**Kick-off: automatic screwdriving unit for hand assembly benches**

Our customers build small pumps and gear units. Their fitters hold a power driver all shift, take its kick in the wrist and have no record of the torque. We need a servo screwdriver that is guided by hand and carried by a balance arm on the bench. We plan 200 a year.

**Targets**
- Spindle: 5 N·m at 840 rpm. Torque is recorded for every screw, within 5%.
- Range: lift 400 mm, swing 150 degrees, reach 200 mm. Screw heads lie 40 to 380 mm above the bench.
- In the hand: no twist on the wrist, and at most 50 N of side push at full torque. When let go, it keeps its height.
- Loads: 70 N of bit thrust. Operators lean on the grip with up to 150 N, and the bit must then stay within 1 degree of plumb.
- Starting: hold-to-run, one finger, at most 3 N, a million starts a year.
- Bits: 6.35 mm hexagon, ISO 1173 E 6.3, changed without tools.
- Size: at most 20 kg without the controller and 1,150 mm high. The bolted base gets 300 x 240 mm; plugs and cables may overhang. Bench bolts are M10.
- Controller: an existing separate unit. It gives 200 V three-phase at 0.9 A (2.7 A peak), 5 V for an encoder, 12 V for a sensor and 24 V signals. No cable may fit a wrong socket. Exposed metal is earthed to IEC 60204-1.
- Surroundings: dry assembly halls, no coolant.

**Cost and shop**

Aim for 3,500 euro a unit without the controller. We are a small machine builder. Dedicated tooling may cost 5,000 euro for the whole product. One fitter builds each unit, so nothing may need matching by hand.

---

**1. Turn the kick into a side push**

The arm must swing freely, so it can't absorb torque about the column. The torque leaves as a pair of side forces, one at the column and one at the hand: force = 5 N·m / lever. The arm also slides freely along its length, so both forces stand square to it, and the lever is the distance along the arm. The 50 N limit therefore needs at least 100 mm. I let the spindle travel from 114 to 314 mm, which gives a push of 44 to 16 N. It runs 42 mm to one side of the column's axis, so its radius is 121 to 317 mm.

The other main load is a leaning operator. With about 20 N of handpiece and driver, (150 + 20) N x 0.317 m = 54 N·m on the column.

**2. One round column and one straight rail**

- A jointed arm with two 160 mm links covers the same reach. At 121 mm its elbow stands 148 mm out to the side, among the workpieces, and it needs another bearing pair stiff against tilting.
- A straight rail keeps the arm in line. The price is a tail that reaches about 265 mm behind the column when the arm is in.

Lift and swing share a 30 mm column. Two slide-rotary ball bushes sit end to end in one bore of a 128 mm aluminium carriage. Their centres are 64 mm apart, so 54 N·m / 0.064 m = 840 N each, against 1,180 N rated.

The reach uses a bought 15 mm profile rail that moves through two blocks 50 mm apart. The worst block load is 170 x 314 / 50 + 85 = 1.15 kN, against 4.61 kN.

**3. Keep the bit plumb**

- Column: leaning gives 48 N·m over 592 mm of free column, which tilts it 0.2 degrees. A 25 mm column would tilt twice as much.
- Arm: an 8 x 15 mm steel bar backs the rail. The two together bend 0.4 degrees. At the cable-tie hole next to the outer block, 170 N x 269 mm x 7.5 / 3,950 mm⁴ gives about 90 MPa in S235, and about 200 MPa at the hole's edge.
- Joints: dowels locate bar, arm block and holder. The bar takes its pair in a hole and a slot, so drilling tolerance needs no hand fitting. The bracket behind the blocks meets the carriage on plain clearance holes, which leave 0.3 degrees either way, so the fitter levels the arm there.

**4. Carry the weight without adding more**

The lifted parts pull about 41 N. A 4.2 kg counterweight in place of the 1 kg balancer would bring the unit to about 21 kg, over the limit. I buy a 2.5 to 5 kg spring balancer. Its hook pulls on a bent plate on the carriage.

The raised driver reaches the balancer's height, so a fixed balancer would block the swing. The top arm turns on two ball bearings and follows the rope. A friction washer keeps it from swinging on.

**5. End the travels**

Snap rings on the column end the lift, with the bit 25 and 425 mm above the bench. Rubber buffers end the reach against the carriage's sides. At 0.5 m/s, 2.6 kg squeezes a 57 N/mm buffer by 3.4 mm, with about 200 N. At the outer stop the tail post takes that force. A post 5 mm thick would see about 200 MPa, so it is 8 mm thick: 200 x (5 / 8)² = 78 MPa. The ball blocks' end caps are 5 mm clear when the buffer touches, and still 1.6 mm when it is squeezed.

**6. Motor and gear**

A bought 100 W frameless servo gives 0.8 N·m peak and 5,880 rpm. The speed fixes the ratio: 5,880 / 840 = 7. One planetary stage does it, with 12 teeth on the sun and 72 on the ring. The torque is 0.8 x 7 x 0.95 = 5.3 N·m peak and 2 N·m rated.

**7. Measure torque at the ring gear**

Motor current would include gear friction. Instead the ring gear floats in its case and hangs on a thin tube that carries strain gauges. The tube feels six sevenths of the output, 4.3 N·m. At 15 mm outside and 13.4 mm inside, its shear stress is 18 MPa. That gives about 1.1 V after a gain of 1,000. A bearing at the tube's free end takes side load off it.

**8. Keep thrust out of the gears**

The spindle runs in two 6801 bearings at the foot of the grip tube, which take the 70 N. An extension shaft floats on a 9.5 mm square at each end and passes on only torque. A ball and a sprung sleeve hold the bit and release it by hand.

**9. A lever for a million starts**

The lever presses a microswitch and a coil spring returns it. The spring has 0.4 mm wire and 19 active coils, and gives 3.7 N when pressed. Its corrected shear is 1.18 x 8 x 3.7 x 3.2 / (π x 0.4³) = 560 MPa, under a quarter of the wire's strength. A finger 50 mm below the pivot feels 3.7 x 21.2 / 50 = 1.6 N, plus the switch.

**10. Cables that follow three motions**

The leads run along the bar, turn down in a short spiral wrap, hang free and lie in a slack loop on the bench. A clamp on the base takes the pull. Motor, encoder, sensor and lever leads end at M12 sockets on the base. The switch box uses two more, and each of the six has its own coding. On the motor one plug is square and one round. Separate 4 mm² earth leads run to the base plate and the motor. The carriage has greased balls on both sides, so a flexible lead joins it to the tail post. Its ends get up to 233 mm apart; it is 280 mm long and hangs in a loop behind the column. The switch box has a plastic case, because a metal one would need an earth screw and a lead as well.

**Making 200 a year**
- Foot: sand-cast aluminium. Cutting it from solid bar would turn about three quarters of the metal into chips.
- Column: hard-chromed shafting as sold; only its ends and grooves are turned.
- Carriage, holder, mounting block, switch collar, motor brackets and sensor box: milled aluminium.
- Base plate, rope bracket, socket panel, covers and lever: laser-cut, and bent where needed.
- Grip: turned acetal, because a mould would eat the tooling budget.
- Sun and planets: hobbed, case-hardened and ground in the bore.
- Ring gear: turned and broached right through in pre-hardened steel, so no hardening distorts it.
- Bought: balancer, bushes, rail, bearings, stator, magnet, encoder, gauges, switches, connectors and switch box.

**Building and service**
1. Bolt the foot to the base. Clamp the column, fit the lower stop ring and the socket panel, slide on the carriage and fit the upper ring.
2. Build the arm with rail, blocks, buffers and bracket, level it and screw it to the carriage. Join the two with the flexible earth lead.
3. Fit holder, grip tube, lever collar, grip, spindle, nose nut and chuck.
4. Build the driver on its own. Screw on the mounting block while the gear case is open. Turn the carrier slowly as the chamfered teeth enter.
5. Set the driver on its square and fit two M5 screws. For service the same two screws release it, once its plugs, cable ties and earth lead are off.
6. Fit the top arm, hook in the balancer and set it. Plug in and tie the cables.

**Check against the brief**
- 5 N·m: not shown. The peak of 5.3 N·m, a thin margin, assumes 95% gear efficiency, and below 89% it falls short; the efficiency must be measured before release. 840 rpm: met free-running. Both at once: missed, since that takes 440 W from a 100 W motor; the driver slows for final tightening. Does the buyer need 840 rpm only for running screws down? If not, a stronger motor must go in, where the model below still has the 100 W one; the controller's peak of √3 x 200 V x 2.7 A = 935 VA leaves room for it, but how long that peak lasts must be checked.
- Torque record within 5%: to be tested.
- Lift 400, swing 150, reach 200: met. At the top of the lift the rope's buffer is only 1 mm short of the balancer. Hook and hanger can vary by more, so the balancer must hang higher. The swing has no stop, so the operator must respect the cables. Protection of the hanging leads is missed: a steel cord from arm bar to base, shorter than they are, must take the pull before they do. Its length has to be worked out over all three travels, and so has a path where its slack catches neither the leads nor the rope bracket. Straight ahead, the first 51 mm of reach lies over the base plate.
- Screw heads at 40 to 380 mm: met, 25 to 425 mm.
- Side push: met, 44 N at the shortest reach; no twist reaches the wrist.
- 70 N thrust and 150 N lean: met by the sums for bushes and blocks, and for the bar in a single lean. Its life at the tie hole under repeated leaning has to be worked out, and the hole moved if that is too short; the screwed joints between them are to be tested.
- Plumb within 1 degree: to be tested. Column and arm take 0.6, and a badly levelled bracket up to 0.3, before any give in bushes and blocks.
- Keeps its height: to be tested at both ends of the lift.
- Start force: 1.6 N plus the switch, to be tested. Million starts: the spring's stress is low; switch life is to be tested.
- Bits: met, by hand.
- Mass: met, about 18 kg. Height: met, 1,010 mm over the balancer's safety wire. Base: met, 270 x 216 mm, with 11 mm holes for M10.
- Unmistakable plugs: met, by six codings on the base and different shapes on the driver. Controller supply: the voltages fit, but the motor's current at 0.8 N·m has to be checked against the 2.7 A peak.
- Earthing: missed so far. Base plate, motor and carriage have their leads, and the plastic switch box needs none. But the painted joints of the arm and under the foot have to conduct, the top arm is reached only through greased bearings and the rope, and spindle and chuck only through greased bearings and gears. The joints need bare contact faces and the top arm a lead, none of them in the model yet; whether spindle and chuck need a sliding contact must be worked out.
- Dry halls: met. The spindle has no shaft seal, so coolant is ruled out.
- Cost and tooling: not costed. Stock shafting, the bought balancer, the turned grip and the pre-hardened ring gear serve them. Quotes must be added up against 3,500 euro a unit, and the foot's pattern and the ring gear's broach against 5,000 euro.
- No matching by hand: met, by dowels in holes and slots, but the arm has to be levelled once on the carriage.
- Emergency stop: open. The unit has no emergency stop of its own; its selector only cuts the inverter's enable. Does the buyer's bench have one that stops the driver? If not, the switch box must get one. The model below still lacks the cord, the higher balancer, the bare contact faces and the top arm's earth lead, and that holds up its release.

design.py (build123d, millimetres) builds the pieces and their assembly, and ends with product, the parts list, where each made piece names the folder of its shop programs. Its other words: bodies: what moves as one, the first standing still; joins: how the copies of a body hold; joints: a tree, each at 0 in the pose drawn; holds_by: the pair that keeps a setting, or hand, or load; stops: copies that meet at the end of a range; couples: gears, screws, belts and cables; followers: pushed along until they touch; springs: their two ends; cables: drawn only; order: each copy with the way it comes from, and how far; show: about six seconds of the product at work; stands: false if it is held, hung or bolted down; mounted: what a wall, door or bench holds; beside: lies by the product; planet: wheels on a carrier; yearly: how many are made in a year; spec: the ratings, loads, sizes and flows of such a product; turn: leaves its place by turning; drives: what moves each axis; tools: tool points with their payload. Part 1 of 4:

FILE: design.py
"""Hand-guided servo screwdriver on a sliding balance arm: lift 400, swing 150 degrees, reach 200, spindle 5 N m at 840 rpm."""
import math
from functools import cache

from build123d import *


LIFT_UP, LIFT_DOWN, SWING, REACH_IN, REACH_OUT = 132, 268, 75, 63, 137
FIT = 0.03  # a sliding or locating fit, taken off the shaft
PRESS, SEAT_PRESS = 0.02, 0.015  # a press fit, and the N7 seat of a ball bearing
DOWEL_SLIP, DOWEL_RUN = 0.02, 0.6  # a dowel's slip fit
EDGE_BREAK = 0.5  # the chamfer on base plate, foot and carriage

# Stand
BASE_L, BASE_W, BASE_T, BASE_X, BASE_CORNER = 270, 216, 12, -30, 10
BENCH_HOLE, BENCH_EDGE = 11, 17
COLUMN_D, COLUMN_L = 30, 988
STOP_WIRE = 2  # DIN 7993 A30
FOOT_D, FOOT_H, FOOT_SEAT = 56, 168, 70
FOOT_FLANGE_D, FOOT_FLANGE_T, FOOT_BLEND, FOOT_ROOM_D, FOOT_BOLT_R = 100, 16, 6, 40, 39
FOOT_LUG_X, FOOT_LUG_W, FOOT_LUG_H, FOOT_PINCH_X, FOOT_YAW = 46, 22, 22, 32, 30
SLIT, SLIT_SAW_D, FOOT_SLIT_DEEP = 2, 100, 30
TOP_W, TOP_H, TOP_SEAT, TOP_REACH, TOP_NOSE, TOP_ANGLE, TOP_END = 44, 22, 20, 90, 12, -96, 4
TOP_NECK, TOP_FORK_W, TOP_FORK_DEEP, TOP_SLEEVE_D = 26, 9, 28, 10
THIN_BORE, THIN_D, THIN_W, THIN_SHOULDER, THIN_LIP = 20, 32, 7, 23, 29  # 6804
TOP_GROOVE_D, TOP_GROOVE_W = 19, 1.3  # DIN 471, 20 x 1.2
FRICTION_BORE, FRICTION_D, FRICTION_T = 24, 42, 1.5  # with the wave washer's 45 N it brakes the top arm by about 70 N mm
TOP_WAVE_D, TOP_WAVE_BORE, TOP_WAVE_T, TOP_WAVE_H = 29.6, 24.7, 0.4, 1.5
PANEL_X, PANEL_W, PANEL_H, PANEL_FOOT, PANEL_T, PANEL_SCREW_Y = 100, 160, 56, 30, 2, 52
SOCKET_COUNT, SOCKET_D, SOCKET_PITCH, SOCKET_Z, PANEL_SCREW_X = 6, 16, 26, 26, -19
SOCKET_L, SOCKET_FLAT, COUPLING_D, COUPLING_L, INSERT_D, PANEL_PLUG_L = 10, 7, 12, 7, 8, 45  # M12 couplings, IEC 61076-2
STUD_Y, STUD_Z, STUD_L, EARTH_AT = (-62, -26, 62), 48, 12, (50, 91)  # earth studs for the driver, the supply and the base
LUG_T, LUG_D, LUG_BARREL_D, LUG_L, CONTACT_T = 1, 9, 4.8, 16, 0.6
CLIP_X, CLIP_REACH, CLIP_W, CLIP_T, CLIP_LINER = 40, 13.5, 12, 0.8, 1.5  # the harness's clip on the base

# Carriage
ARM_Z = 640
BUSH_D, BUSH_L = 45, 64  # slide-rotary ball bush for a shaft of 30
CARRIAGE_W, CARRIAGE_FRONT, CARRIAGE_BACK, CARRIAGE_R = 58, 25, 28, 18
CARRIAGE_H = 2 * BUSH_L  # it stands 4 beyond the bracket at each end, to take both bushes
STOP_WASHER_T, STOP_WASHER_BORE, STOP_WASHER_D, STOP_WASHER_EAR = 1.5, 31, 49, 3.4
KEEPER_R = 25.5
BRACKET_H, BRACKET_T, BRACKET_CORNER, BRACKET_SCREW_X, BRACKET_SCREW_Z = 120, 2, 4, 22, 43.5
TONGUE_W, TONGUE_L, TONGUE_NECK, TONGUE_SHOULDER, HOOK_HOLE = 24, 68, 45, 10, 13
ROPE_X, ROPE_Y = -9, -82
PLATE_L, PLATE_T = 94, 5
DOWEL_D, DOWEL_L, DOWEL_X = 4, 6, 22

# Reach: miniature profile rail 15, holes at 40, blocks with holes at 20 x 25
RAIL_W, RAIL_H, RAIL_PITCH, RAIL_HOLES, RAIL_SINK, GUIDE_H = 15, 10, 40, 8, 4.5, 16
SLIDER_W, SLIDER_L, SLIDER_STEEL, SLIDER_GAP, SLIDER_X, SLIDER_HOLE_X, SLIDER_HOLE_Y = 32, 42, 27, 4, 25, 20, 25
# Both stops are rubber buffers that meet the carriage's sides: the arm at 0.5 m/s squeezes one by 3.4, with 200 N. The blocks' end caps are never touched.
CAP_GAP, BUMPER_D, BUMPER_L, BUMPER_PLATE, BUMPER_STUD, BUMPER_Y = 5, 15, 15, 1.5, 10, -17
GUIDE_END = SLIDER_X + SLIDER_L / 2 + CAP_GAP
RAIL_X, RAIL_Y, RAIL_L = -(GUIDE_END + REACH_IN), -(CARRIAGE_FRONT + BRACKET_T + PLATE_T + GUIDE_H), 2 * GUIDE_END + REACH_IN + REACH_OUT
BUMPER_STAND = GUIDE_END - CARRIAGE_W / 2 - BUMPER_L
BAR_T, BAR_LAP = 8, 30
TAIL_POST_T, TAIL_SCREW_Y, TAIL_SCREW_Z, STOP_LUG_T, STOP_BLEND = 8, -3, 4, 10, 3.2
CARRIAGE_EARTH_Z, TAIL_EARTH_Y = -30, 14  # the screws of the flexible earth lead between carriage and arm
ARM_TIE_X, CLAMP_TIE_X, TIE_HOLE = (-68, 24, 92), -127, 3
ARM_BLOCK_L, ARM_BLOCK_W, ARM_BLOCK_H = 34, 12, 18
CLAMP_L, CLAMP_T = 30, 4
BAR_SCREWS = (-21, -5)  # from the rail's end
HOLDER_SCREWS = (-29, -13)  # from the rail's end
# Dowels keep the spindle plumb: two from the arm block into a reamed hole and a slot of the bar, and two into reamed holes of the holder.
ARM_DOWEL_D, ARM_DOWEL_L, BAR_DOWELS, BAR_DOWEL_Z, HOLDER_DOWELS = 3, 8, (-27, -9), 4.5, ((-23.5, 3), (-18.5, -3))

# Handpiece
TOOL_X, TOOL_Y, HOLDER_TOP = -177, RAIL_Y + ARM_BLOCK_W / 2, ARM_Z - 10
EAR_Y, EAR_R, SHOULDER_D, SMALL_SCREW_R, SMALL_SCREW_ANGLE = 27, 6.5, 47, 21.5, 60
HOLDER_PLATE, HOLDER_H, HOLDER_D, HOLDER_TIP_D, HOLDER_CONE, HOLDER_TAIL, HOLDER_TAIL_W, HOLDER_CORNER = 12, 33, 44, 34, 30, 57, 28, 6
MOUNT_H = 15
TUBE_D, TUBE_L, TUBE_HEAD_D, TUBE_HEAD_H, TUBE_BORE, TUBE_SEAT = 26, 157, 30, 6, 19.5, 49
KEY_X, KEY_L, KEY_HOLE, KEY_SEAT, HEAD_PLAY = -15, 6, 2.1, 4.5, 0.1  # pins key the collar to the holder and the grip to the collar
COLLAR_D, COLLAR_H, COLLAR_SET_Z, COLLAR_LUG_W, COLLAR_LUG_X, COLLAR_STEP_X = 35, 30, 14, 28, 33, 21.6
GRIP_L, GRIP_PLAY, GRIP_D, GRIP_NECK_D, GRIP_BORE = 91.7, 0.3, 34.5, 30, 26.1
GRIP_LEVELS = (3.5, 12.5, 46, 81.5, 89)  # flare, neck, belly, neck, flare
NOSE_D, NOSE_H, NOSE_FLANGE_D, NOSE_FLANGE_T, NOSE_FLATS = 26, 10, 30, 2, 24
NOSE_THREAD, NOSE_PITCH, NOSE_SPIGOT, NOSE_BORE = 22, 0.75, 10, 17.5
BEARING_BORE, BEARING_D, BEARING_W, BEARING_SHOULDER = 12, 21, 5, 14.4  # 6801
SPACER_L, SPACER_BORE = 30, 18.5
CLIP_GROOVE_D, CLIP_GROOVE_W = 11.5, 1.1  # DIN 471, 12 x 1
SQUARE, SQUARE_L, SQUARE_PLAY, SQUARE_PILOT = 9.5, 11, 0.1, 9.8  # ISO 1174 square drive 9.5
SPINDLE_D, SPINDLE_OUT, SPINDLE_FLATS, SPINDLE_FLAT_L, CHUCK_THREAD = 16, 17, 14, 12, 8
EXTENSION_D, EXTENSION_L, EXTENSION_SOCKET, EXTENSION_MOUTH = 16, 110, 13, 14.4
HEX = 6.35  # ISO 1173 E 6.3 bit shank
CHUCK_D, CHUCK_H, CHUCK_FLATS, CHUCK_STUD, BARREL_D, CHUCK_L, CHUCK_SOCKET = 14, 15.5, 12, 10, 10, 29.5, 20
BALL_D, BALL_DROP, BALL_R, CHUCK_RING_DROP, CHUCK_WIRE, CHUCK_MOUTH = 2.5, 19, 3.75, 28.2, 0.8, 8
SLEEVE_D, SLEEVE_L, SLEEVE_TRAVEL, SLEEVE_GROOVES, SLEEVE_GROOVE_D = 13.4, 13.5, 2.5, (5.5, 8, 10.5), 12.9
SLEEVE_ROOM, SLEEVE_MOUTH, SLEEVE_LAND, SLEEVE_BORE = 11.5, 12, (9, 11), 10.1
CHUCK_SPRING = dict(wire=0.6, outer=11.3, active_coils=3, free_length=18, fitted_length=7.3)
BIT_L, BIT_GROOVE, MAGNETISER_D, MAGNETISER_H, MAGNETISER_UP = 145, 9.5, 11.5, 12, 23

# Lever and its switch, in the collar's coordinates
PIVOT_X, PIVOT_Z, PIVOT_D, PIVOT_L, LEVER_TRAVEL = 25, 24.5, 2.5, 24, 13.5
PIN_D = 2
LEVER_T, LEVER_W, LEVER_BEND, LEVER_KNEE, LEVER_KNEE_L, LEVER_SLANT, LEVER_BLADE = 1.5, 10, 1.5, 72, 3, 10, 33
LEVER_EAR, LEVER_EAR_ROOT, LEVER_PLAY = 3.2, 4.2, 0.4
COVER_T, COVER_H, COVER_SCREW_Y, COVER_SCREW_Z = 1, 32, 9.5, (7, 20.5)
SLOT_W, SLOT_EAR_Z, SLOT_EAR_X, SWITCH_ROOM_W, SWITCH_ROOM_X, SWITCH_ROOM_Z = 11, 15, 20.5, 6.2, 16, 6.2
SWITCH_PITCH, SWITCH_FREE, SWITCH_PUSH, SWITCH_OFFSET, PLUNGER_Z = 6.5, 7.2, 1.5, 1.5, 16.5
SWITCH_STROKE, LEAD_X, LEAD_Z, LEAD_GRIP_BORE, LEAD_GRIP_D, LEAD_GRIP_L = 2.1, 19.2, 24, 2.4, 6.6, 4
LEVER_SPRING = dict(wire=0.4, outer=3.6, active_coils=19, free_length=20, fitted_length=16)
LEVER_SPRING_Z, LEVER_SPRING_HOLE = 3.3, 4

# Driver, in the gear case's coordinates: z = 0 is the underside of its flange
CASE_D, CASE_H, CASE_FLANGE_D, CASE_FLANGE_T, CASE_EAR_R, CASE_RIM_D, CASE_RIM_H, CASE_FLAT = 40, 71, 42, 8, 6, 44, 7, 19
CASE_PILOT_D, CASE_PILOT_L, CASE_FLOOR, CASE_LIP_D, CASE_BORE, CASE_MOUTH = 26, 8.5, 6.5, 18.6, THIN_D, 33
FLUTE_D, CASE_WIRE, CASE_WINDOW_D, CASE_WINDOW_Z = 6.4, 1.6, 5, 51
CASE_RING_GAP = 8  # it lets the snap ring close to pass the bearings' bore
MODULE, SUN_TEETH, PLANET_TEETH, RING_TEETH, SHIFT, BACKLASH, TOOTH_LEAD = 0.4, 12, 30, 72, 0.3, 0.03, 0.7
RATIO, PLANET_R = 1 + RING_TEETH / SUN_TEETH, MODULE * (SUN_TEETH + PLANET_TEETH) / 2
PLANET_W, PLANET_BORE, PLANET_PLAY, PLANET_PIN, PLANET_PIN_L = 8, 8, 0.25, 4, 16
CARRIER_D, CARRIER_Z, CARRIER_T, CAGE_T, CAGE_BORE = 26, 7.5, 5.5, 2, 8
RING_D, RING_Z, RING_FACE, RING_ROOM_D, RING_WEB_Z, RING_H = 31.6, 12.5, 9.5, 29.8, 15, 18.5
RING_L, RING_HUB_Z, RING_RECESS_D, RING_PIN_Z, RING_PIN_L = 17, 11.7, 20, 13.7, 4
RING_BOSS_D, RING_SPIGOT_D, RING_SPIGOT_L, RING_BORE, RING_SCREW_R = 23, 9, 2, 7, 7.2
GAUGE_HUB_D, GAUGE_HUB_H, GAUGE_D, GAUGE_BORE, GAUGE_FLANGE_T, GAUGE_PILOT_L = THIN_BORE, THIN_W, 15, 13.4, 4, 3
GAUGE_SCREW, GAUGE_SCREW_R = 2, 18.7  # their sunk heads lie inside the flange's rim
SUN_FACE, SUN_NECK_D, SUN_NECK_L, SUN_SHANK_D, SUN_HUB_D, SUN_HUB_H, SUN_CONE, SUN_L, SUN_SOCKET, SUN_PIN = 10, 4, 12, 8, 12, 14, 3.5, 55.5, 11, 5
MOTOR_W, MOTOR_D, MOTOR_FLANGE_W, MOTOR_FLANGE_T, MOTOR_SCREW_R, MOTOR_BOLT_R = 38, 41, 40, 5, 19.2, 17.6
FRONT_H, STATOR_H, REAR_H, CAP_H, CAP_EDGE = 14, 28, 14, 12, 0.8
WINDING_D, WINDING_H, STATOR_END = 26, 4, 1  # the end windings keep 3 from the brackets' floors and 2 from their walls
MOTOR_PILOT_D, MOTOR_PILOT_L, MOTOR_ROOM_D, MOTOR_LIP_D, STATOR_BORE, BOLT_SINK = 22, 2.5, 30, 12.5, 17, 3.5
MOTOR_JOURNAL, MOTOR_BEARING_D, MOTOR_BEARING_W, MOTOR_CORE_D, MOTOR_STUB, MOTOR_TAIL = 6, 15, 5, 8, 18, 11  # 696
WAVE_D, WAVE_BORE, WAVE_T, WAVE_H = 14.6, 11.8, 0.2, 0.8
MOTOR_EARTH_X, MOTOR_EARTH_Z, MOTOR_EARTH_L = -4.5, 11, 6.5
CAP_ROOM_D, CAP_WALL, CAP_SCREW_Y, ENCODER_POST_R, ENCODER_H = 29, 1.7, 16.7, 11.5, 7.5
PLUG_X, PLUG_L, PLUG_LEAN, POWER_PAD_Y, SIGNAL_PAD_Y = -27, 19, 27, 12, -13.5
POWER_Y, POWER_Z, POWER_PLUG_W, SIGNAL_Y, SIGNAL_Z, SIGNAL_PLUG_W = 1.5, 7, 11.5, -5.5, 6, 10
POWER_NOSE, POWER_CONTACTS, POWER_WINDOW, POWER_EAR = 9, 4, 10, 8  # square and all of insulator, with 3 between its contacts
SIGNAL_NOSE, SIGNAL_WINDOW, SIGNAL_EAR = 7, 7, 7.5  # round, so neither plug takes the other's socket
NOSE_TOP, NOSE_TAIL, EAR_T, EARTH_TAB_T, WINDOW_DEEP = 6, 3, 1.5, 0.4, 8
SENSOR_W, SENSOR_X, SENSOR_Z, SENSOR_H, SENSOR_COVER_T, SENSOR_COVER_L = 22, -36, 4, 55, 1, 19
SENSOR_SCREW_X, SENSOR_SCREW_Z, SENSOR_PLUG_X = -24, (13.5, 45), -30.5
SENSOR_WALL, SENSOR_ROOF, SENSOR_FIX_Z, SENSOR_SOCKET_D = 2, 3, (6.5, 38.5), 8
BOARD_W, BOARD_L, BOARD_T, BOARD_R, BOARD_HOLE, BOARD_LIFT, BOARD_PLUG_Y = 16, 38.4, 1.6, 3, 2.7, 3, 10.3

# Balancer: x along its spindle, z = 0 on it, x = 0 where the rope leaves
BALANCER_Z, BALANCER_YAW, BALANCER_R, BALANCER_BACK, BALANCER_FRONT = 860, -30, 66, -9, 41
DRUM_R, DRUM_BIG_R, DRUM_L, MOUTH_Z, HANGER_AT = 36, 52, 22, -47, (4, 29)

BOX_W, BOX_H, BOX_L, BOX_WALL, BOX_R, BOX_PORT, BOX_END_T = 140, 50, 100, 2.5, 4, 5.5, 2
BOX_SEAM, BOX_TONGUE, BOX_TONGUE_T, BOX_PLAY, BLANK_HOLE = 7, 1.5, 1.1, 0.2, 12
BOX_AT, BOX_YAW = (200, 200), -58
SELECTOR_AT, BUTTON_AT, CONTROL_D, GLAND_Y, GLAND_D = (-5, -22), (-5, 10), 16, 22, (20, 16)

# Levels
CARRIAGE_Z, COLUMN_TOP = ARM_Z - CARRIAGE_H / 2, BASE_T + COLUMN_L
TOP_Z = COLUMN_TOP - TOP_END - TOP_SEAT
STOP_OFF = round(math.sqrt(STOP_WIRE ** 2 - (STOP_WASHER_BORE - COLUMN_D) ** 2) / 2, 2)
STOP_Z = (CARRIAGE_Z - STOP_WASHER_T - LIFT_DOWN - STOP_OFF, CARRIAGE_Z + CARRIAGE_H + STOP_WASHER_T + LIFT_UP + STOP_OFF)
BRACKET_Z = ARM_Z - BRACKET_H / 2
COLLAR_Z = HOLDER_TOP - HOLDER_H - COLLAR_H
GRIP_Z = COLLAR_Z - GRIP_PLAY - GRIP_L
TUBE_Z = HOLDER_TOP + TUBE_HEAD_H / 2 - TUBE_L
CHUCK_Z = GRIP_Z - NOSE_H - SPINDLE_OUT
SPINDLE_SEAT = SPINDLE_OUT + NOSE_H + NOSE_SPIGOT
SPINDLE_CLIP = SPINDLE_SEAT + 2 * BEARING_W + SPACER_L
SPINDLE_SQUARE = SPINDLE_CLIP + 3
EXTENSION_Z = CHUCK_Z + SPINDLE_SQUARE - (EXTENSION_MOUTH - BEARING_BORE) / 2  # its mouth rests on the square's shoulder
BIT_TOP = CHUCK_Z - CHUCK_L + CHUCK_SOCKET
CASE_Z = HOLDER_TOP + MOUNT_H
PLANET_Z = CARRIER_Z + CARRIER_T + PLANET_PLAY
GAUGE_Z = RING_Z + RING_H
GAUGE_L = CASE_H + GAUGE_FLANGE_T - GAUGE_Z
MOTOR_Z = CASE_H + GAUGE_FLANGE_T
REAR_Z = MOTOR_Z + FRONT_H + STATOR_H
CAP_Z = REAR_Z + REAR_H
REAR_SEAT = REAR_H - MOTOR_BEARING_W - 1
MOTOR_CORE = (MOTOR_STUB + MOTOR_BEARING_W, MOTOR_STUB + FRONT_H + STATOR_H + REAR_SEAT)
LEVER_FACE = COLLAR_LUG_X - PIVOT_X - LEVER_PLAY - LEVER_T  # from the pivot to the lever's inner face
LEVER_REST = math.degrees(math.asin((LEVER_FACE + LEVER_T) / math.hypot(COLLAR_LUG_X - PIVOT_X, PIVOT_Z)) - math.atan2(COLLAR_LUG_X - PIVOT_X, PIVOT_Z))  # on the cover's lower edge
LEVER_DOWN = LEVER_REST + LEVER_TRAVEL

PITCH = {2: 0.4, 2.5: 0.45, 3: 0.5, 4: 0.7, 5: 0.8, 6: 1, 8: 1.25}
CLEAR = {2: 2.4, 2.5: 2.9, 3: 3.4, 4: 4.5, 5: 5.5, 6: 6.6, 8: 9}
SUNK_HEAD = 2.24  # ISO 10642: the head across, in diameters
UP = (Align.CENTER, Align.CENTER, Align.MIN)
DOWN = (Align.CENTER, Align.CENTER, Align.MAX)


def polar(r, *angles):
    return [(r * math.cos(math.radians(a)), r * math.sin(math.radians(a))) for a in angles]


def facing(at, way, x_dir=None):
    """A place whose +z points that way."""
    return Location(Plane(origin=at, x_dir=x_dir, z_dir=way))


def core_d(d, pitch=None):
    steps = 20 if d <= 3 else 10
    return math.ceil((d - (pitch or PITCH[d])) * steps - 1e-6) / steps


def core_depth(d, depth, pitch=None):
    return round(depth + 2 * (pitch or PITCH[d]), 1)


def tapped_hole(d, depth, pitch=None):
    """A blind thread at the current locations, drilled two pitches deeper."""
    Cylinder(d / 2, depth, align=DOWN, mode=Mode.SUBTRACT)
    Cylinder(core_d(d, pitch) / 2, core_depth(d, depth, pitch), align=DOWN, mode=Mode.SUBTRACT)


def dowel_slot(d):
    """The second of two dowels stands in this slot, which points along x at the first: it holds the angle and leaves their distance free."""
    with BuildSketch() as slot:
        SlotCenterToCenter(DOWEL_RUN, d + DOWEL_SLIP)
    return slot.sketch


def stepped(z, *rows, edge=0.3, bore=False):
    """(diameter, z) points of a shaft or bore from rows of (diameter, up to z), with a lead-in on each outer corner."""
    sign, points = -1 if bore else 1, []
    for k, (d, top) in enumerate(rows):
        drops = [sign * (d - rows[j][0]) / 2 if 0 <= j < len(rows) else 9 for j in (k - 1, k + 1)]
        low, high = [min(edge, round(drop / 2, 1)) if drop >= 0.2 else 0 for drop in drops]
        points += [(d - 2 * sign * low, z), (d, z + low)] if low else [(d, z)]
        points += [(d, top - high), (d - 2 * sign * high, top)] if high else [(d, top)]
        z = top
    return points


def turned(outside, inside=None):
    """The half section between two (diameter, z) contours."""
    inside = inside or [(0, outside[0][1]), (0, outside[-1][1])]
    with BuildSketch(Plane.XZ) as section:
        Polygon(*[(d / 2, z) for d, z in outside + inside[::-1]], align=None)
    return section.sketch


def ring(outer, inner):
    with BuildSketch() as face:
        Circle(outer / 2)
        Circle(inner / 2, mode=Mode.SUBTRACT)
    return face.sketch


def belt(*circles):
    """The outline that is drawn tight round circles (x, y, r), given anticlockwise."""
    spans = []
    for (x0, y0, r0), (x1, y1, r1) in zip(circles, circles[1:] + circles[:1]):
        a = math.atan2(y1 - y0, x1 - x0) - math.acos((r0 - r1) / math.hypot(x1 - x0, y1 - y0))
        spans += [(x0 + r0 * math.cos(a), y0 + r0 * math.sin(a)), (x1 + r1 * math.cos(a), y1 + r1 * math.sin(a))]
    with BuildSketch() as outline:
        with BuildLine():
            for k in range(0, len(spans), 2):
                straight = Line(spans[k], spans[k + 1])
                TangentArc(spans[k + 1], spans[(k + 2) % len(spans)], tangent=straight % 1)
        make_face()
    return outline.sketch


def diamond(d, ear):
    return belt((0, 0, d / 2), (0, EAR_Y, ear), (0, 0, d / 2), (0, -EAR_Y, ear))


def flank(teeth, shift, inner, outer, backlash):
    """(radius, degrees from the tooth's middle) up an involute flank of 20 degrees."""
    pitch_r, pressure = MODULE * teeth / 2, math.radians(20)
    base_r = pitch_r * math.cos(pressure)
    half = (MODULE * (math.pi / 2 + 2 * shift * math.tan(pressure)) - backlash) / (2 * pitch_r) + math.tan(pressure) - pressure
    radii = [inner + (outer - inner) * k / 4 for k in range(5)]
    return [(r, math.degrees(half - math.tan(a) + a)) for r in radii for a in [math.acos(min(base_r / r, 1))]]


def gear_flank(teeth, shift, internal=False):
    pitch_r = MODULE * (teeth / 2 + shift)
    if internal:
        return flank(teeth, shift, pitch_r - MODULE, pitch_r + 1.25 * MODULE, -BACKLASH)
    return flank(teeth, shift, pitch_r - 1.25 * MODULE, pitch_r + MODULE, BACKLASH)


def gear(teeth, shift, internal=False):
    """A wheel with a tooth on +x; for an internal gear, the room inside it."""
    side, step = gear_flank(teeth, shift, internal), 360 / teeth
    with BuildSketch() as wheel:
        with BuildLine():
            for k in range(teeth):
                rise, fall = ([polar(r, k * step + way * a)[0] for r, a in side[::-way]] for way in (-1, 1))
                Spline(*rise)
                RadiusArc(rise[-1], fall[0], -side[-1][0])
                Spline(*fall)
                RadiusArc(fall[-1], polar(side[0][0], (k + 1) * step - side[0][1])[0], -side[0][0])
        make_face()
    return wheel.sketch


def tip_d(teeth, shift):
    return MODULE * (teeth + 2 + 2 * shift)


def tooth_lead(tip, z, way=1):
    """Chamfers the ends of a wheel's teeth, so that they slide into mesh."""
    revolve(turned([(tip - 2 * TOOTH_LEAD, z), (tip + 2, z + way * (TOOTH_LEAD + 1))], [(tip + 2, z)]), mode=Mode.SUBTRACT)


def strip(start, heading, thickness, radius, *moves):
    """The edge of a bent strip: from the middle of its first end, straights and bends (+ to the left) in turn."""
    point, way, sides = Vector(start), Vector(polar(1, heading)[0]), ([], [])
    left = lambda v: Vector(-v.Y, v.X)
    for k, move in enumerate(moves):
        for side, off in zip(sides, (thickness / 2, -thickness / 2)):
            here = point + left(way) * off
            if k % 2 == 0:
                side.append(Edge.make_line(here, here + way * move))
            else:
                centre = point + left(way) * math.copysign(radius + thickness / 2, move)
                side.append(Edge.make_three_point_arc(*(centre + (here - centre).rotate(Axis.Z, move * f) for f in (0, 0.5, 1))))
        point, way = (point + way * move, way) if k % 2 == 0 else (centre + (point - centre).rotate(Axis.Z, move), way.rotate(Axis.Z, move))
    return Face(Wire([*sides[0], *sides[1], Edge.make_line(sides[0][0] @ 0, sides[1][0] @ 0), Edge.make_line(sides[0][-1] @ 1, sides[1][-1] @ 1)]))


# ---------------------------------------------------------------- stand

FOOT_BOLTS, BASE_BOLTS = (polar(FOOT_BOLT_R, *range(45 + turn, 405, 90)) for turn in (0, FOOT_YAW))
BENCH_HOLES = [(BASE_X + i * (BASE_L / 2 - BENCH_EDGE), j * (BASE_W / 2 - BENCH_EDGE)) for i in (-1, 1) for j in (-1, 1)]
PANEL_SCREWS = [(PANEL_X + PANEL_SCREW_X, y) for y in (-PANEL_SCREW_Y, PANEL_SCREW_Y)]
PANEL_HOLE, PANEL_FLAT = 16.5, SOCKET_FLAT + 0.2  # for sockets and switches of 16; the flat keeps them from turning
CLIP_SCREW = (CLIP_X, CLIP_REACH - BASE_W / 2)
SOCKET_Y = [(k - (SOCKET_COUNT - 1) / 2) * SOCKET_PITCH for k in range(SOCKET_COUNT)]


def base_outline():
    with BuildSketch() as outline:
        with Locations((BASE_X, 0)):
            RectangleRounded(BASE_L, BASE_W, BASE_CORNER)
    return outline.sketch


def make_base_plate():
    with BuildPart() as plate:
        extrude(base_outline(), amount=BASE_T)
        with Locations(*BENCH_HOLES):
            Hole(BENCH_HOLE / 2)
        chamfer(plate.faces().filter_by(Axis.Z).edges(), EDGE_BREAK)
        with Locations(*[facing((x, y, 0), (0, 0, -1)) for x, y in BASE_BOLTS]):
            CounterSinkHole(CLEAR[8] / 2, SUNK_HEAD * 8 / 2, counter_sink_angle=90)
        with Locations(*PANEL_SCREWS, CLIP_SCREW, EARTH_AT):  # a land round the earth screw is left bare
            Hole(5 / 2)
    return plate.part


FOOT_ROOM = [(FOOT_ROOM_D, 0), (FOOT_ROOM_D, FOOT_H - FOOT_SEAT - 14), (COLUMN_D, FOOT_H - FOOT_SEAT - 4), (COLUMN_D, FOOT_H - 1), (COLUMN_D + 2, FOOT_H)]
FOOT_PINCH_Z = FOOT_H - FOOT_LUG_H / 2
FOOT_SAW_Z = FOOT_H - FOOT_SLIT_DEEP
FOOT_SAW_X = COLUMN_D / 2 - 3 + SLIT_SAW_D / 2


def make_foot():
    with BuildPart() as foot:
        Cylinder(FOOT_FLANGE_D / 2, FOOT_FLANGE_T, align=UP)
        Cylinder(FOOT_D / 2, FOOT_H, align=UP)
        fillet(foot.edges().filter_by(GeomType.CIRCLE).filter_by_position(Axis.Z, 1, FOOT_FLANGE_T + 1).sort_by(SortBy.RADIUS)[0], FOOT_BLEND)
        with Locations((FOOT_LUG_X / 2, 0, FOOT_H)):
            Box(FOOT_LUG_X, FOOT_LUG_W, FOOT_LUG_H, align=DOWN)
        chamfer(foot.edges().group_by(Axis.Z)[-1] + foot.edges().filter_by(GeomType.CIRCLE).group_by(SortBy.RADIUS)[-1], EDGE_BREAK)
        revolve(turned(FOOT_ROOM), mode=Mode.SUBTRACT)
        with BuildSketch(Plane.XZ):  # the slit runs out as its saw does
            with Locations((FOOT_SAW_X, FOOT_SAW_Z + FOOT_H / 2)):
                SlotCenterToCenter(FOOT_H, SLIT_SAW_D, rotation=90)
        extrude(amount=SLIT / 2, both=True, mode=Mode.SUBTRACT)
        with Locations(facing((FOOT_PINCH_X, 0, FOOT_PINCH_Z), (0, -1, 0))):
            Hole(6 / 2)
            Cylinder(CLEAR[6] / 2, FOOT_LUG_W, align=UP, mode=Mode.SUBTRACT)
        with Locations(*FOOT_BOLTS):
            Cylinder(8 / 2, FOOT_FLANGE_T + FOOT_BLEND, align=UP, mode=Mode.SUBTRACT)
    return foot.part


COLUMN_SEAT = TOP_Z - BASE_T
COLUMN_STEP, TOP_GROOVE = COLUMN_SEAT - FRICTION_T - TOP_WAVE_H, COLUMN_SEAT + TOP_SEAT
COLUMN = [*stepped(0, (COLUMN_D, COLUMN_STEP), edge=1), (THIN_SHOULDER, COLUMN_STEP), *stepped(COLUMN_STEP, (THIN_SHOULDER, COLUMN_SEAT), (THIN_BORE, COLUMN_L))[2:]]
COLUMN_GROOVES = [z - BASE_T for z in STOP_Z]


def make_column():  # hard-chromed linear shaft as sold, 30 g6 over the chrome
    with BuildPart() as column:
        revolve(turned(COLUMN))
        with Locations(*[(0, 0, z) for z in COLUMN_GROOVES]):
            Torus(COLUMN_D / 2, STOP_WIRE / 2, mode=Mode.SUBTRACT)
        extrude(Pos(Z=TOP_GROOVE) * ring(THIN_SHOULDER, TOP_GROOVE_D), amount=TOP_GROOVE_W, mode=Mode.SUBTRACT)
    return column.part


TOP_SPACER_L = TOP_SEAT - 2 * THIN_W
TOP_SPACER, TOP_SPACER_INSIDE = (stepped(0, (d, TOP_SPACER_L), edge=0) for d in (THIN_SHOULDER, THIN_BORE + 0.1))


def make_swivel_spacer():
    with BuildPart() as spacer:
        revolve(turned(TOP_SPACER, TOP_SPACER_INSIDE))
    return spacer.part


def make_top_arm():  # it swivels after the rope, so the balancer stays over the hook and out of the driver's way
    with BuildPart() as arm:
        with BuildSketch() as outline:
            Circle(TOP_W / 2)
            with Locations(((TOP_REACH + TOP_NOSE) / 2, 0)):
                RectangleRounded(TOP_REACH + TOP_NOSE, TOP_NECK, 3)
            fillet([v for v in outline.vertices() if abs(Vector(v).length - TOP_W / 2) < 0.01 and abs(abs(v.Y) - TOP_NECK / 2) < 0.01], 6.5)
            with Locations((TOP_REACH + TOP_NOSE, 0)):
                SlotOverall(2 * TOP_FORK_DEEP, TOP_FORK_W, mode=Mode.SUBTRACT)
        extrude(amount=TOP_H)
        revolve(turned(stepped(0, (THIN_D - SEAT_PRESS, TOP_SEAT), (THIN_LIP, TOP_H), bore=True)), mode=Mode.SUBTRACT)
        with Locations(facing((TOP_REACH, 0, TOP_H / 2), (0, -1, 0))):
            Hole(6 / 2)
            Cylinder(CLEAR[6] / 2, TOP_W, align=UP, mode=Mode.SUBTRACT)
    return arm.part


def panel_hole():
    """Its flat lies toward +x."""
    with BuildSketch() as hole:
        Circle(PANEL_HOLE / 2)
        with Locations((PANEL_FLAT + PANEL_HOLE / 2, 0)):
            Rectangle(PANEL_HOLE, PANEL_HOLE, mode=Mode.SUBTRACT)
    return hole.sketch


def make_socket_panel():  # the controller's cables plug in here, and the earth leads of base and driver start here
    bent = 2 * PANEL_T
    with BuildPart() as panel:
        with BuildSketch(Plane.XZ):
            add(strip((-PANEL_FOOT, PANEL_T / 2), 0, PANEL_T, PANEL_T, PANEL_FOOT - bent, 90, PANEL_H - bent))
        extrude(amount=PANEL_W / 2, both=True)
        with Locations(*[(x - PANEL_X, y) for x, y in PANEL_SCREWS]):
            Hole(CLEAR[5] / 2)
        for y in SOCKET_Y:
            extrude(facing((0, y, SOCKET_Z), (1, 0, 0), (0, 0, 1)) * panel_hole(), amount=-PANEL_T, mode=Mode.SUBTRACT)
        with Locations(*[facing((0, y, STUD_Z), (1, 0, 0)) for y in STUD_Y]):
            Hole(5 / 2)
    return panel.part


# ---------------------------------------------------------------- carriage and arm

BRACKET_SCREWS = [(i * BRACKET_SCREW_X, j * BRACKET_SCREW_Z) for i in (-1, 1) for j in (-1, 1)]
INNER_SCREWS, OUTER_SCREWS = ([(i * (SLIDER_X + k * SLIDER_HOLE_X / 2), j * SLIDER_HOLE_Y / 2) for i in (-1, 1) for j in (-1, 1)] for k in (-1, 1))
KEEPERS, DOWELS = polar(KEEPER_R, 0, 180), [(-DOWEL_X, 0), (DOWEL_X, 0)]
CARRIAGE_BORE = stepped(-CARRIAGE_H / 2, (BUSH_D, CARRIAGE_H / 2), bore=True)
HEAD_POCKET_D, HEAD_POCKET, KEEPER_THREAD_L, M5_THREAD_L = 6.5, 3.5, 7.5, 8.5
RAIL_SCREWS = [RAIL_L / 2 + (k - (RAIL_HOLES - 1) / 2) * RAIL_PITCH for k in range(RAIL_HOLES)]
HOOK_HOLE_Y = ROPE_Y + CARRIAGE_FRONT


def make_carriage():
    with BuildPart() as carriage:
        with BuildSketch() as outline:
            with Locations((0, (CARRIAGE_BACK - CARRIAGE_FRONT) / 2)):
                Rectangle(CARRIAGE_W, CARRIAGE_FRONT + CARRIAGE_BACK)
            fillet(outline.vertices().group_by(Axis.Y)[-1], CARRIAGE_R)
            fillet(outline.vertices().group_by(Axis.Y)[0], 1)
        extrude(amount=CARRIAGE_H / 2, both=True)
        chamfer(carriage.faces().filter_by(Axis.Z).edges(), EDGE_BREAK)
        revolve(turned(CARRIAGE_BORE), mode=Mode.SUBTRACT)  # H7, one bore for both bushes
        with Locations(*[facing((x, y, way * CARRIAGE_H / 2), (0, 0, way)) for x, y in KEEPERS for way in (-1, 1)]):
            tapped_hole(3, KEEPER_THREAD_L)
        with Locations(*[facing((x, -CARRIAGE_FRONT, z), (0, -1, 0)) for x, z in BRACKET_SCREWS]):
            tapped_hole(5, M5_THREAD_L)
        with Locations(*[facing((x, -CARRIAGE_FRONT, z), (0, -1, 0)) for x, z in INNER_SCREWS]):
            Cylinder(HEAD_POCKET_D / 2, HEAD_POCKET, align=DOWN, mode=Mode.SUBTRACT)
        with Locations(facing((CARRIAGE_W / 2, BUMPER_Y, CARRIAGE_EARTH_Z), (1, 0, 0))):  # earth, below the tail buffer
            tapped_hole(4, MOTOR_EARTH_L)
    return carriage.part


def make_stop_washer():  # it keeps the bushes in, and the stop ring off their seals
    with BuildPart() as washer:
        with BuildSketch():
            add(belt(*[circle for at in KEEPERS for circle in ((*at, STOP_WASHER_EAR), (0, 0, STOP_WASHER_D / 2))]))
            Circle(STOP_WASHER_BORE / 2, mode=Mode.SUBTRACT)
        extrude(amount=STOP_WASHER_T)
        with Locations(*KEEPERS):
            Hole(CLEAR[3] / 2)
    return washer.part


def tongue_outline():
    """The bracket's foot, from its back face at y = 0."""
    side = [(CARRIAGE_W / 2, 0), (CARRIAGE_W / 2, -TONGUE_SHOULDER), (TONGUE_W / 2, -TONGUE_NECK), (TONGUE_W / 2, -TONGUE_L)]
    with BuildSketch() as tongue:
        Polygon(*[(-x, y) for x, y in side], *side[::-1], align=None)
        fillet(tongue.vertices().filter_by_position(Axis.Y, -TONGUE_L, -1), BRACKET_CORNER)
    return tongue.sketch


def make_rope_bracket():
    bent = 2 * BRACKET_T
    with BuildPart() as bracket:
        with BuildSketch(Plane.YZ):
            add(strip((-BRACKET_T / 2, BRACKET_H), -90, BRACKET_T, BRACKET_T, BRACKET_H - bent, -90, TONGUE_L - bent))
        extrude(amount=CARRIAGE_W / 2, both=True)
        extrude(tongue_outline(), amount=BRACKET_H, dir=(0, 0, 1), mode=Mode.INTERSECT)
        chamfer(bracket.edges().filter_by(Axis.Y).group_by(Axis.Z)[-1], BRACKET_CORNER)
        with Locations((0, HOOK_HOLE_Y)):
            Hole(HOOK_HOLE / 2)
        for spots, d in ((BRACKET_SCREWS, CLEAR[5]), (INNER_SCREWS, CLEAR[3]), (DOWELS[:1], DOWEL_D + DOWEL_SLIP)):
            with Locations(*[facing((x, 0, BRACKET_H / 2 + z), (0, 1, 0)) for x, z in spots]):
                Hole(d / 2)
        extrude(Plane.XZ * Pos(DOWEL_X, BRACKET_H / 2) * dowel_slot(DOWEL_D), amount=BRACKET_T, mode=Mode.SUBTRACT)
    return bracket.part


def make_block_plate():
    with BuildPart() as plate:
        with BuildSketch():
            RectangleRounded(PLATE_L, SLIDER_W + 2, 1)
        extrude(amount=-PLATE_T)
        with Locations(*INNER_SCREWS):
            Hole(CLEAR[3] / 2)
        with Locations(*OUTER_SCREWS):
            CounterSinkHole(CLEAR[3] / 2, SUNK_HEAD * 3 / 2, counter_sink_angle=90)
        with Locations(*DOWELS):
            Hole(DOWEL_D / 2 - PRESS / 2)
    return plate.part


BAR_THREAD, TAIL_THREAD_L, STUD_THREAD_L, ARM_DOWEL_SEAT = 5.3, 9, 11.5, ARM_DOWEL_L / 2 + 0.5
TAIL_HOLES = [(TAIL_SCREW_Y, way * TAIL_SCREW_Z) for way in (-1, 1)]
TIE_HOLES = [x - RAIL_X for x in (CLAMP_TIE_X, *ARM_TIE_X)]


def make_arm_bar():  # x = 0 at the rail's end, the rail lies on z = 0
    with BuildPart() as bar:
        with Locations(((RAIL_L - BAR_LAP) / 2, 0)):
            Box(RAIL_L + BAR_LAP, RAIL_W, BAR_T, align=DOWN)
        with Locations(*[(x, 0) for x in RAIL_SCREWS]):
            tapped_hole(3, BAR_THREAD)
        with Locations(*[(x, 0) for x in BAR_SCREWS]):
            Hole(CLEAR[5] / 2)
        with Locations((BAR_DOWELS[0], -BAR_DOWEL_Z)):
            Hole(ARM_DOWEL_D / 2 + DOWEL_SLIP / 2, ARM_DOWEL_SEAT)
        extrude(Pos(BAR_DOWELS[1], -BAR_DOWEL_Z) * dowel_slot(ARM_DOWEL_D), amount=-ARM_DOWEL_SEAT, mode=Mode.SUBTRACT)
        with Locations(*[facing((x, 0, -BAR_T / 2), (0, 1, 0)) for x in TIE_HOLES]):  # the harness's ties pass through these
            Hole(TIE_HOLE / 2)
        with Locations(WRAP_SCREW):
            Hole(4 / 2)
        with Locations(*[facing((RAIL_L, y, z), (1, 0, 0)) for z, y in TAIL_HOLES]):
            tapped_hole(3, TAIL_THREAD_L)
    return bar.part


def make_tail_post():  # x = 0 on the bar's end, y = 0 on the rail's seat
    middle = BUMPER_Y - RAIL_Y
    near, far = middle - BUMPER_D / 2, middle + BUMPER_D / 2
    with BuildPart() as post:
        with BuildSketch() as outline:
            Polygon((0, -BAR_T), (TAIL_POST_T, -BAR_T), (TAIL_POST_T, far), (-BUMPER_STAND, far), (-BUMPER_STAND, near), (0, near), align=None)
            fillet(outline.vertices().sort_by_distance((0, near))[0], STOP_BLEND)
        extrude(amount=RAIL_W / 2, both=True)
        with Locations(*[facing((0, y, z), (1, 0, 0)) for y, z in TAIL_HOLES]):
            Hole(CLEAR[3] / 2)
        with Locations(*[facing((0, y, 0), (1, 0, 0)) for y in (middle, TAIL_EARTH_Y)]):  # for the buffer and the earth screw
            Hole(4 / 2)
    return post.part


ARM_BLOCK_MID, BAR_THREAD_L = ARM_Z - HOLDER_TOP, ARM_BLOCK_W + 1.6


def make_arm_block():  # x = 0 at the rail's end; its lug reaches behind the ball blocks, and carries the head buffer
    side, middle = ARM_BLOCK_W / 2, BUMPER_Y - TOOL_Y
    near, far = middle - BUMPER_D / 2, middle + BUMPER_D / 2
    with BuildPart() as block:
        with BuildSketch() as outline:
            Polygon((-ARM_BLOCK_L, -side), (0, -side), (0, near), (BUMPER_STAND, near), (BUMPER_STAND, far), (-STOP_LUG_T, far), (-STOP_LUG_T, side), (-ARM_BLOCK_L, side), align=None)
            fillet([outline.vertices().sort_by_distance(corner)[0] for corner in ((0, near), (-STOP_LUG_T, side))], STOP_BLEND)
            chamfer(outline.vertices().group_by(Axis.X)[0], 0.5)
        extrude(amount=ARM_BLOCK_H)
        with Locations(*[facing((x, 0, 0), (0, 0, -1)) for x in HOLDER_SCREWS]):
            tapped_hole(5, M5_THREAD_L)
        with Locations(*[facing((x, -side, ARM_BLOCK_MID), (0, -1, 0)) for x in BAR_SCREWS]):
            tapped_hole(5, BAR_THREAD_L)
        with Locations(*[facing((x, y, 0), (0, 0, -1)) for x, y in HOLDER_DOWELS], *[facing((x, -side, ARM_BLOCK_MID + BAR_DOWEL_Z), (0, -1, 0)) for x in BAR_DOWELS]):
            Cylinder(ARM_DOWEL_D / 2 - PRESS / 2, ARM_DOWEL_SEAT, align=DOWN, mode=Mode.SUBTRACT)
        with Locations(facing((BUMPER_STAND, middle, ARM_BLOCK_MID), (1, 0, 0))):
            tapped_hole(4, STUD_THREAD_L)
    return block.part


def make_clamp_plate():  # x = 0 at the rail's end
    with BuildPart() as plate:
        with BuildSketch():
            with Locations((sum(BAR_SCREWS) / 2, -1)):
                RectangleRounded(CLAMP_L, ARM_BLOCK_H, 1)
        extrude(amount=-CLAMP_T)
        with Locations(*[(x, 0) for x in BAR_SCREWS]):
            CounterSinkHole(CLEAR[5] / 2, SUNK_HEAD * 5 / 2, counter_sink_angle=90)
    return plate.part


# ---------------------------------------------------------------- handpiece

EARS = polar(EAR_Y, 90, 270)
SMALL_SCREWS = polar(SMALL_SCREW_R, SMALL_SCREW_ANGLE, SMALL_SCREW_ANGLE + 180)
TAIL_SCREWS, TAIL_DOWELS = [(RAIL_X + x - TOOL_X, 0) for x in HOLDER_SCREWS], [(RAIL_X + x - TOOL_X, y) for x, y in HOLDER_DOWELS]
HOLDER_CONE_H = (HOLDER_D - HOLDER_TIP_D) / 2 / math.tan(math.radians(HOLDER_CONE))
HOLDER_BLEND, KEY_DEEP = 4.5, KEY_L / 2 + 0.5
HOLDER_BORE = stepped(-HOLDER_H, (TUBE_D, -TUBE_HEAD_H / 2), (TUBE_HEAD_D, 0), bore=True)


def holder_outline():
    with BuildSketch() as outline:
        add(diamond(SHOULDER_D, EAR_R))
        with Locations((HOLDER_TAIL / 2, 0)):
            RectangleRounded(HOLDER_TAIL, HOLDER_TAIL_W, HOLDER_CORNER)
        for amount in (HOLDER_BLEND, -HOLDER_BLEND):  # out and back, which rounds the two inside corners
            offset(amount=amount)
    return outline.sketch


def make_holder():
    with BuildPart() as holder:
        extrude(holder_outline(), amount=HOLDER_PLATE, dir=(0, 0, -1))
        revolve(turned([(HOLDER_TIP_D, -HOLDER_H), (HOLDER_D, HOLDER_CONE_H - HOLDER_H), (HOLDER_D, -HOLDER_PLATE)]))
        revolve(turned(HOLDER_BORE), mode=Mode.SUBTRACT)
        with Locations(*EARS):
            Hole(5 / 2, HOLDER_PLATE)
        with Locations(*TAIL_SCREWS):
            Hole(CLEAR[5] / 2)
        with Locations(*TAIL_DOWELS):
            Hole(ARM_DOWEL_D / 2 + DOWEL_SLIP / 2, ARM_DOWEL_SEAT)
        with Locations((KEY_X, 0, -HOLDER_H)):
            Hole(KEY_HOLE / 2, KEY_DEEP)
    return holder.part


MOUNT_THREAD_L = 7.5
MOUNT_RECESS = TUBE_HEAD_H / 2 + HEAD_PLAY
MOUNT_BORE = stepped(0, (TUBE_HEAD_D, MOUNT_RECESS), (CASE_PILOT_D, MOUNT_H), bore=True)


def make_mounting_block():
    with BuildPart() as block:
        extrude(diamond(SHOULDER_D, EAR_R), amount=MOUNT_H, dir=(0, 0, 1))
        revolve(turned(MOUNT_BORE), mode=Mode.SUBTRACT)
        with Locations(*EARS):
            Hole(CLEAR[5] / 2)
        with Locations(*[(x, y, MOUNT_H) for x, y in SMALL_SCREWS]):
            tapped_hole(3, MOUNT_THREAD_L)
    return block.part


TUBE_THREAD_L, TUBE_RELIEF_D, TUBE_RELIEF_W = 6.4, 22.3, 1.6
TUBE = stepped(0, (TUBE_D - FIT, TUBE_L - TUBE_HEAD_H), (TUBE_HEAD_D - FIT, TUBE_L))
TUBE_INSIDE = stepped(0, (NOSE_THREAD, TUBE_THREAD_L), (TUBE_RELIEF_D, TUBE_THREAD_L + TUBE_RELIEF_W), (BEARING_D, TUBE_SEAT), (TUBE_BORE, TUBE_L), edge=0, bore=True)


def make_grip_tube():
    with BuildPart() as tube:
        revolve(turned(TUBE, TUBE_INSIDE))
    return tube.part


GRIP = [(GRIP_D - 1, 0), (GRIP_D, 0.5), *zip((GRIP_D, GRIP_NECK_D, GRIP_D, GRIP_NECK_D, GRIP_D), GRIP_LEVELS), (GRIP_D, GRIP_L)]
GRIP_INSIDE = stepped(0, (GRIP_BORE, GRIP_L), edge=0.5, bore=True)


def make_grip():  # it slides on by hand; the collar's pin keys it and the nose nut keeps it
    with BuildPart() as grip:
        revolve(turned(GRIP, GRIP_INSIDE))
        with Locations((KEY_X, 0, GRIP_L)):
            Hole(KEY_HOLE / 2, KEY_DEEP)
    return grip.part


NOSE_RELIEF_D, NOSE_RELIEF_W, NOSE_THREAD_TOP = 20.6, 1.6, 7
NOSE = stepped(-NOSE_H, (NOSE_D, -NOSE_FLANGE_T), (NOSE_FLANGE_D, 0), (NOSE_RELIEF_D, NOSE_RELIEF_W), (NOSE_THREAD, NOSE_THREAD_TOP), (NOSE_RELIEF_D, NOSE_SPIGOT))
NOSE_INSIDE = stepped(-NOSE_H, (NOSE_BORE, NOSE_SPIGOT), bore=True)
NOSE_FLAT_L = 6


def flats(across, z0, z1):
    """Two spanner flats, square to x."""
    with Locations((across / 2 + 5, 0, z0), (-across / 2 - 5, 0, z0)):
        Box(10, 40, z1 - z0, align=UP, mode=Mode.SUBTRACT)

def make_nose_nut():
    with BuildPart() as nut:
        revolve(turned(NOSE, NOSE_INSIDE))
        flats(NOSE_FLATS, -NOSE_H, NOSE_FLAT_L - NOSE_H)
    return nut.part


SPACER = stepped(0, (BEARING_D - 0.1, SPACER_L), edge=0.2)
SPACER_INSIDE = stepped(0, (SPACER_BORE, SPACER_L), edge=0, bore=True)


def make_bearing_spacer():
    with BuildPart() as spacer:
        revolve(turned(SPACER, SPACER_INSIDE))
    return spacer.part


SPINDLE = stepped(0, (SPINDLE_D, SPINDLE_SEAT - 2), (BEARING_SHOULDER, SPINDLE_SEAT), (BEARING_BORE, SPINDLE_SQUARE + SQUARE_L))
SPINDLE_THREAD_L = 12


def square_drive(z0, z1):
    with BuildSketch(Plane.XY.offset(z0)) as waste:
        Rectangle(2 * SQUARE, 2 * SQUARE)
        Rectangle(SQUARE, SQUARE, mode=Mode.SUBTRACT)
    extrude(waste.sketch, amount=z1 - z0, mode=Mode.SUBTRACT)


def clip_groove(z):
    extrude(Pos(Z=z) * ring(BEARING_SHOULDER, CLIP_GROOVE_D), amount=CLIP_GROOVE_W, mode=Mode.SUBTRACT)


def make_spindle():
    with BuildPart() as spindle:
        revolve(turned(SPINDLE))
        clip_groove(SPINDLE_CLIP)
        square_drive(SPINDLE_SQUARE, SPINDLE_SQUARE + SQUARE_L)
        flats(SPINDLE_FLATS, 0, SPINDLE_FLAT_L)
        with Locations(facing((0, 0, 0), (0, 0, -1))):
            tapped_hole(CHUCK_THREAD, SPINDLE_THREAD_L)
    return spindle.part


EXTENSION = stepped(0, (EXTENSION_D, EXTENSION_L), edge=0.5)
EXTENSION_PILOT_L = EXTENSION_SOCKET + 4


def make_extension_shaft():  # floats on the two squares, so no thrust reaches the gears
    with BuildPart() as shaft:
        revolve(turned(EXTENSION))
        with Locations(facing((0, 0, 0), (0, 0, -1)), (0, 0, EXTENSION_L)):
            Box(SQUARE + SQUARE_PLAY, SQUARE + SQUARE_PLAY, EXTENSION_SOCKET, align=DOWN, mode=Mode.SUBTRACT)
            CounterSinkHole(SQUARE_PILOT / 2, EXTENSION_MOUTH / 2, EXTENSION_PILOT_L, 90)
    return shaft.part


CHUCK_RELIEF_D, CHUCK_RELIEF_W, CHUCK_PILOT, CHUCK_PILOT_L, BALL_HOLE, CHUCK_FLAT_L = 6.4, 2, 6.4, 22, 2.6, 10
CHUCK_GROOVE_D, CHUCK_GROOVE_W, CHUCK_HEX = 9.2, 1, HEX + 2 * FIT
BALL_MOUTH, BALL_LIP = 2.4, 3.35  # a lip keeps the ball when the bit is out
CHUCK = stepped(-CHUCK_L, (BARREL_D, -CHUCK_H), (CHUCK_D, 0), (CHUCK_RELIEF_D, CHUCK_RELIEF_W), (CHUCK_THREAD, CHUCK_STUD), edge=0.4)


def make_chuck():
    with BuildPart() as chuck:
        revolve(turned(CHUCK))
        flats(CHUCK_FLATS, -CHUCK_FLAT_L, 0)
        with Locations((0, 0, -CHUCK_RING_DROP)):
            Torus(CHUCK_GROOVE_D / 2 + CHUCK_GROOVE_W / 2, CHUCK_GROOVE_W / 2, mode=Mode.SUBTRACT)
        with BuildSketch(Plane.XY.offset(-CHUCK_L)):
            RegularPolygon(CHUCK_HEX / 2, 6, major_radius=False, rotation=30)
        extrude(amount=CHUCK_SOCKET, mode=Mode.SUBTRACT)
        with Locations(facing((0, 0, -CHUCK_L), (0, 0, -1))):
            CounterSinkHole(CHUCK_PILOT / 2, CHUCK_MOUTH / 2, CHUCK_PILOT_L, 90)
        with Locations(facing((0, 0, -BALL_DROP), (1, 0, 0))):
            Cylinder(BALL_MOUTH / 2, BARREL_D, align=UP, mode=Mode.SUBTRACT)
        with Locations(facing((BALL_LIP, 0, -BALL_DROP), (1, 0, 0))):
            Cylinder(BALL_HOLE / 2, BARREL_D, align=UP, mode=Mode.SUBTRACT)
    return chuck.part


CHUCK_WASHER_T = 0.5
CHUCK_WASHER_Z = SLEEVE_LAND[0] - CHUCK_SPRING["fitted_length"] - CHUCK_WASHER_T
SLEEVE = stepped(0, (SLEEVE_D, SLEEVE_L), edge=0.2)
SLEEVE_INSIDE = stepped(0, (SLEEVE_MOUTH, CHUCK_WASHER_Z + CHUCK_WASHER_T + SLEEVE_TRAVEL), (SLEEVE_ROOM, SLEEVE_LAND[0]), (SLEEVE_BORE, SLEEVE_LAND[1]), edge=0, bore=True)
SLEEVE_INSIDE += [(SLEEVE_MOUTH, SLEEVE_LAND[1] + (SLEEVE_MOUTH - SLEEVE_BORE) / 2), (SLEEVE_MOUTH, SLEEVE_L)]  # a ramp of 45 degrees pushes the ball home
SLEEVE_GROOVE_W = 0.9


def make_chuck_sleeve():
    with BuildPart() as sleeve:
        revolve(turned(SLEEVE, SLEEVE_INSIDE))
        for z in SLEEVE_GROOVES:
            extrude(Pos(Z=z) * ring(SLEEVE_D + 1, SLEEVE_GROOVE_D), amount=SLEEVE_GROOVE_W, mode=Mode.SUBTRACT)
    return sleeve.part


def coil(spring):
    with BuildPart() as tube:
        extrude(ring(spring["outer"], spring["outer"] - 2 * spring["wire"]), amount=spring["fitted_length"])
    return tube.part


def make_chuck_spring():
    return coil(CHUCK_SPRING)


def make_lever_spring():
    return coil(LEVER_SPRING)


def lever_x(z, angle):
    """Where the lever's inner face lies, at a height on the collar."""
    return round(PIVOT_X + (LEVER_FACE + (z - PIVOT_Z) * math.sin(math.radians(angle))) / math.cos(math.radians(angle)), 2)


# The switch lies parallel to the lever as pressed, and its plunger is then SWITCH_PUSH in: 0.7 past switching and 0.6 short of its end.
SWITCH_PLACE = Pos(PIVOT_X, 0, PIVOT_Z) * Rot(Y=LEVER_DOWN) * Pos(LEVER_FACE + SWITCH_PUSH - SWITCH_FREE, 0, PLUNGER_Z - PIVOT_Z - SWITCH_OFFSET) * facing((0, 0, 0), (0, -1, 0), (0, 0, -1))
SWITCH_PINS = [(p.X, p.Z) for way in (-1, 1) for p in [(SWITCH_PLACE * Pos(way * SWITCH_PITCH / 2, 0)).position]]
COVER_SCREWS = [(way * COVER_SCREW_Y, z) for way in (-1, 1) for z in COVER_SCREW_Z]
SLOT_X, LEVER_X = lever_x(0, LEVER_DOWN), lever_x(LEVER_SPRING_Z, LEVER_REST)
SLOT_R, COLLAR_SLOTS = 2.6, ((SLOT_X, -SLOT_W, SLOT_W), (SLOT_EAR_X, SLOT_EAR_Z, SLOT_W), (SWITCH_ROOM_X, SWITCH_ROOM_Z, SWITCH_ROOM_W))  # for the lever, its ears and the switch
COLLAR_BORE = stepped(0, (TUBE_D, COLLAR_H), bore=True)
COVER_PLAY, COVER_THREAD_L = 0.2, 4.8
LUG_W, COLLAR_SHOULDER = COLLAR_LUG_W - 2 * COVER_T - COVER_PLAY, COLLAR_STEP_X - COVER_PLAY
LEVER_SPRING_X = LEVER_X - LEVER_SPRING["fitted_length"]


def collar_outline():
    with BuildSketch() as outline:
        add(belt((0, 0, COLLAR_D / 2), (COLLAR_SHOULDER, 1 - COLLAR_LUG_W / 2, 1), (COLLAR_SHOULDER, COLLAR_LUG_W / 2 - 1, 1)))
        with Locations((COLLAR_SHOULDER + 2, 0)):
            Rectangle(4, COLLAR_D, mode=Mode.SUBTRACT)
        with Locations((COLLAR_LUG_X / 2 + 5, 0)):
            RectangleRounded(COLLAR_LUG_X - 10, LUG_W, 1.5)
    return outline.sketch
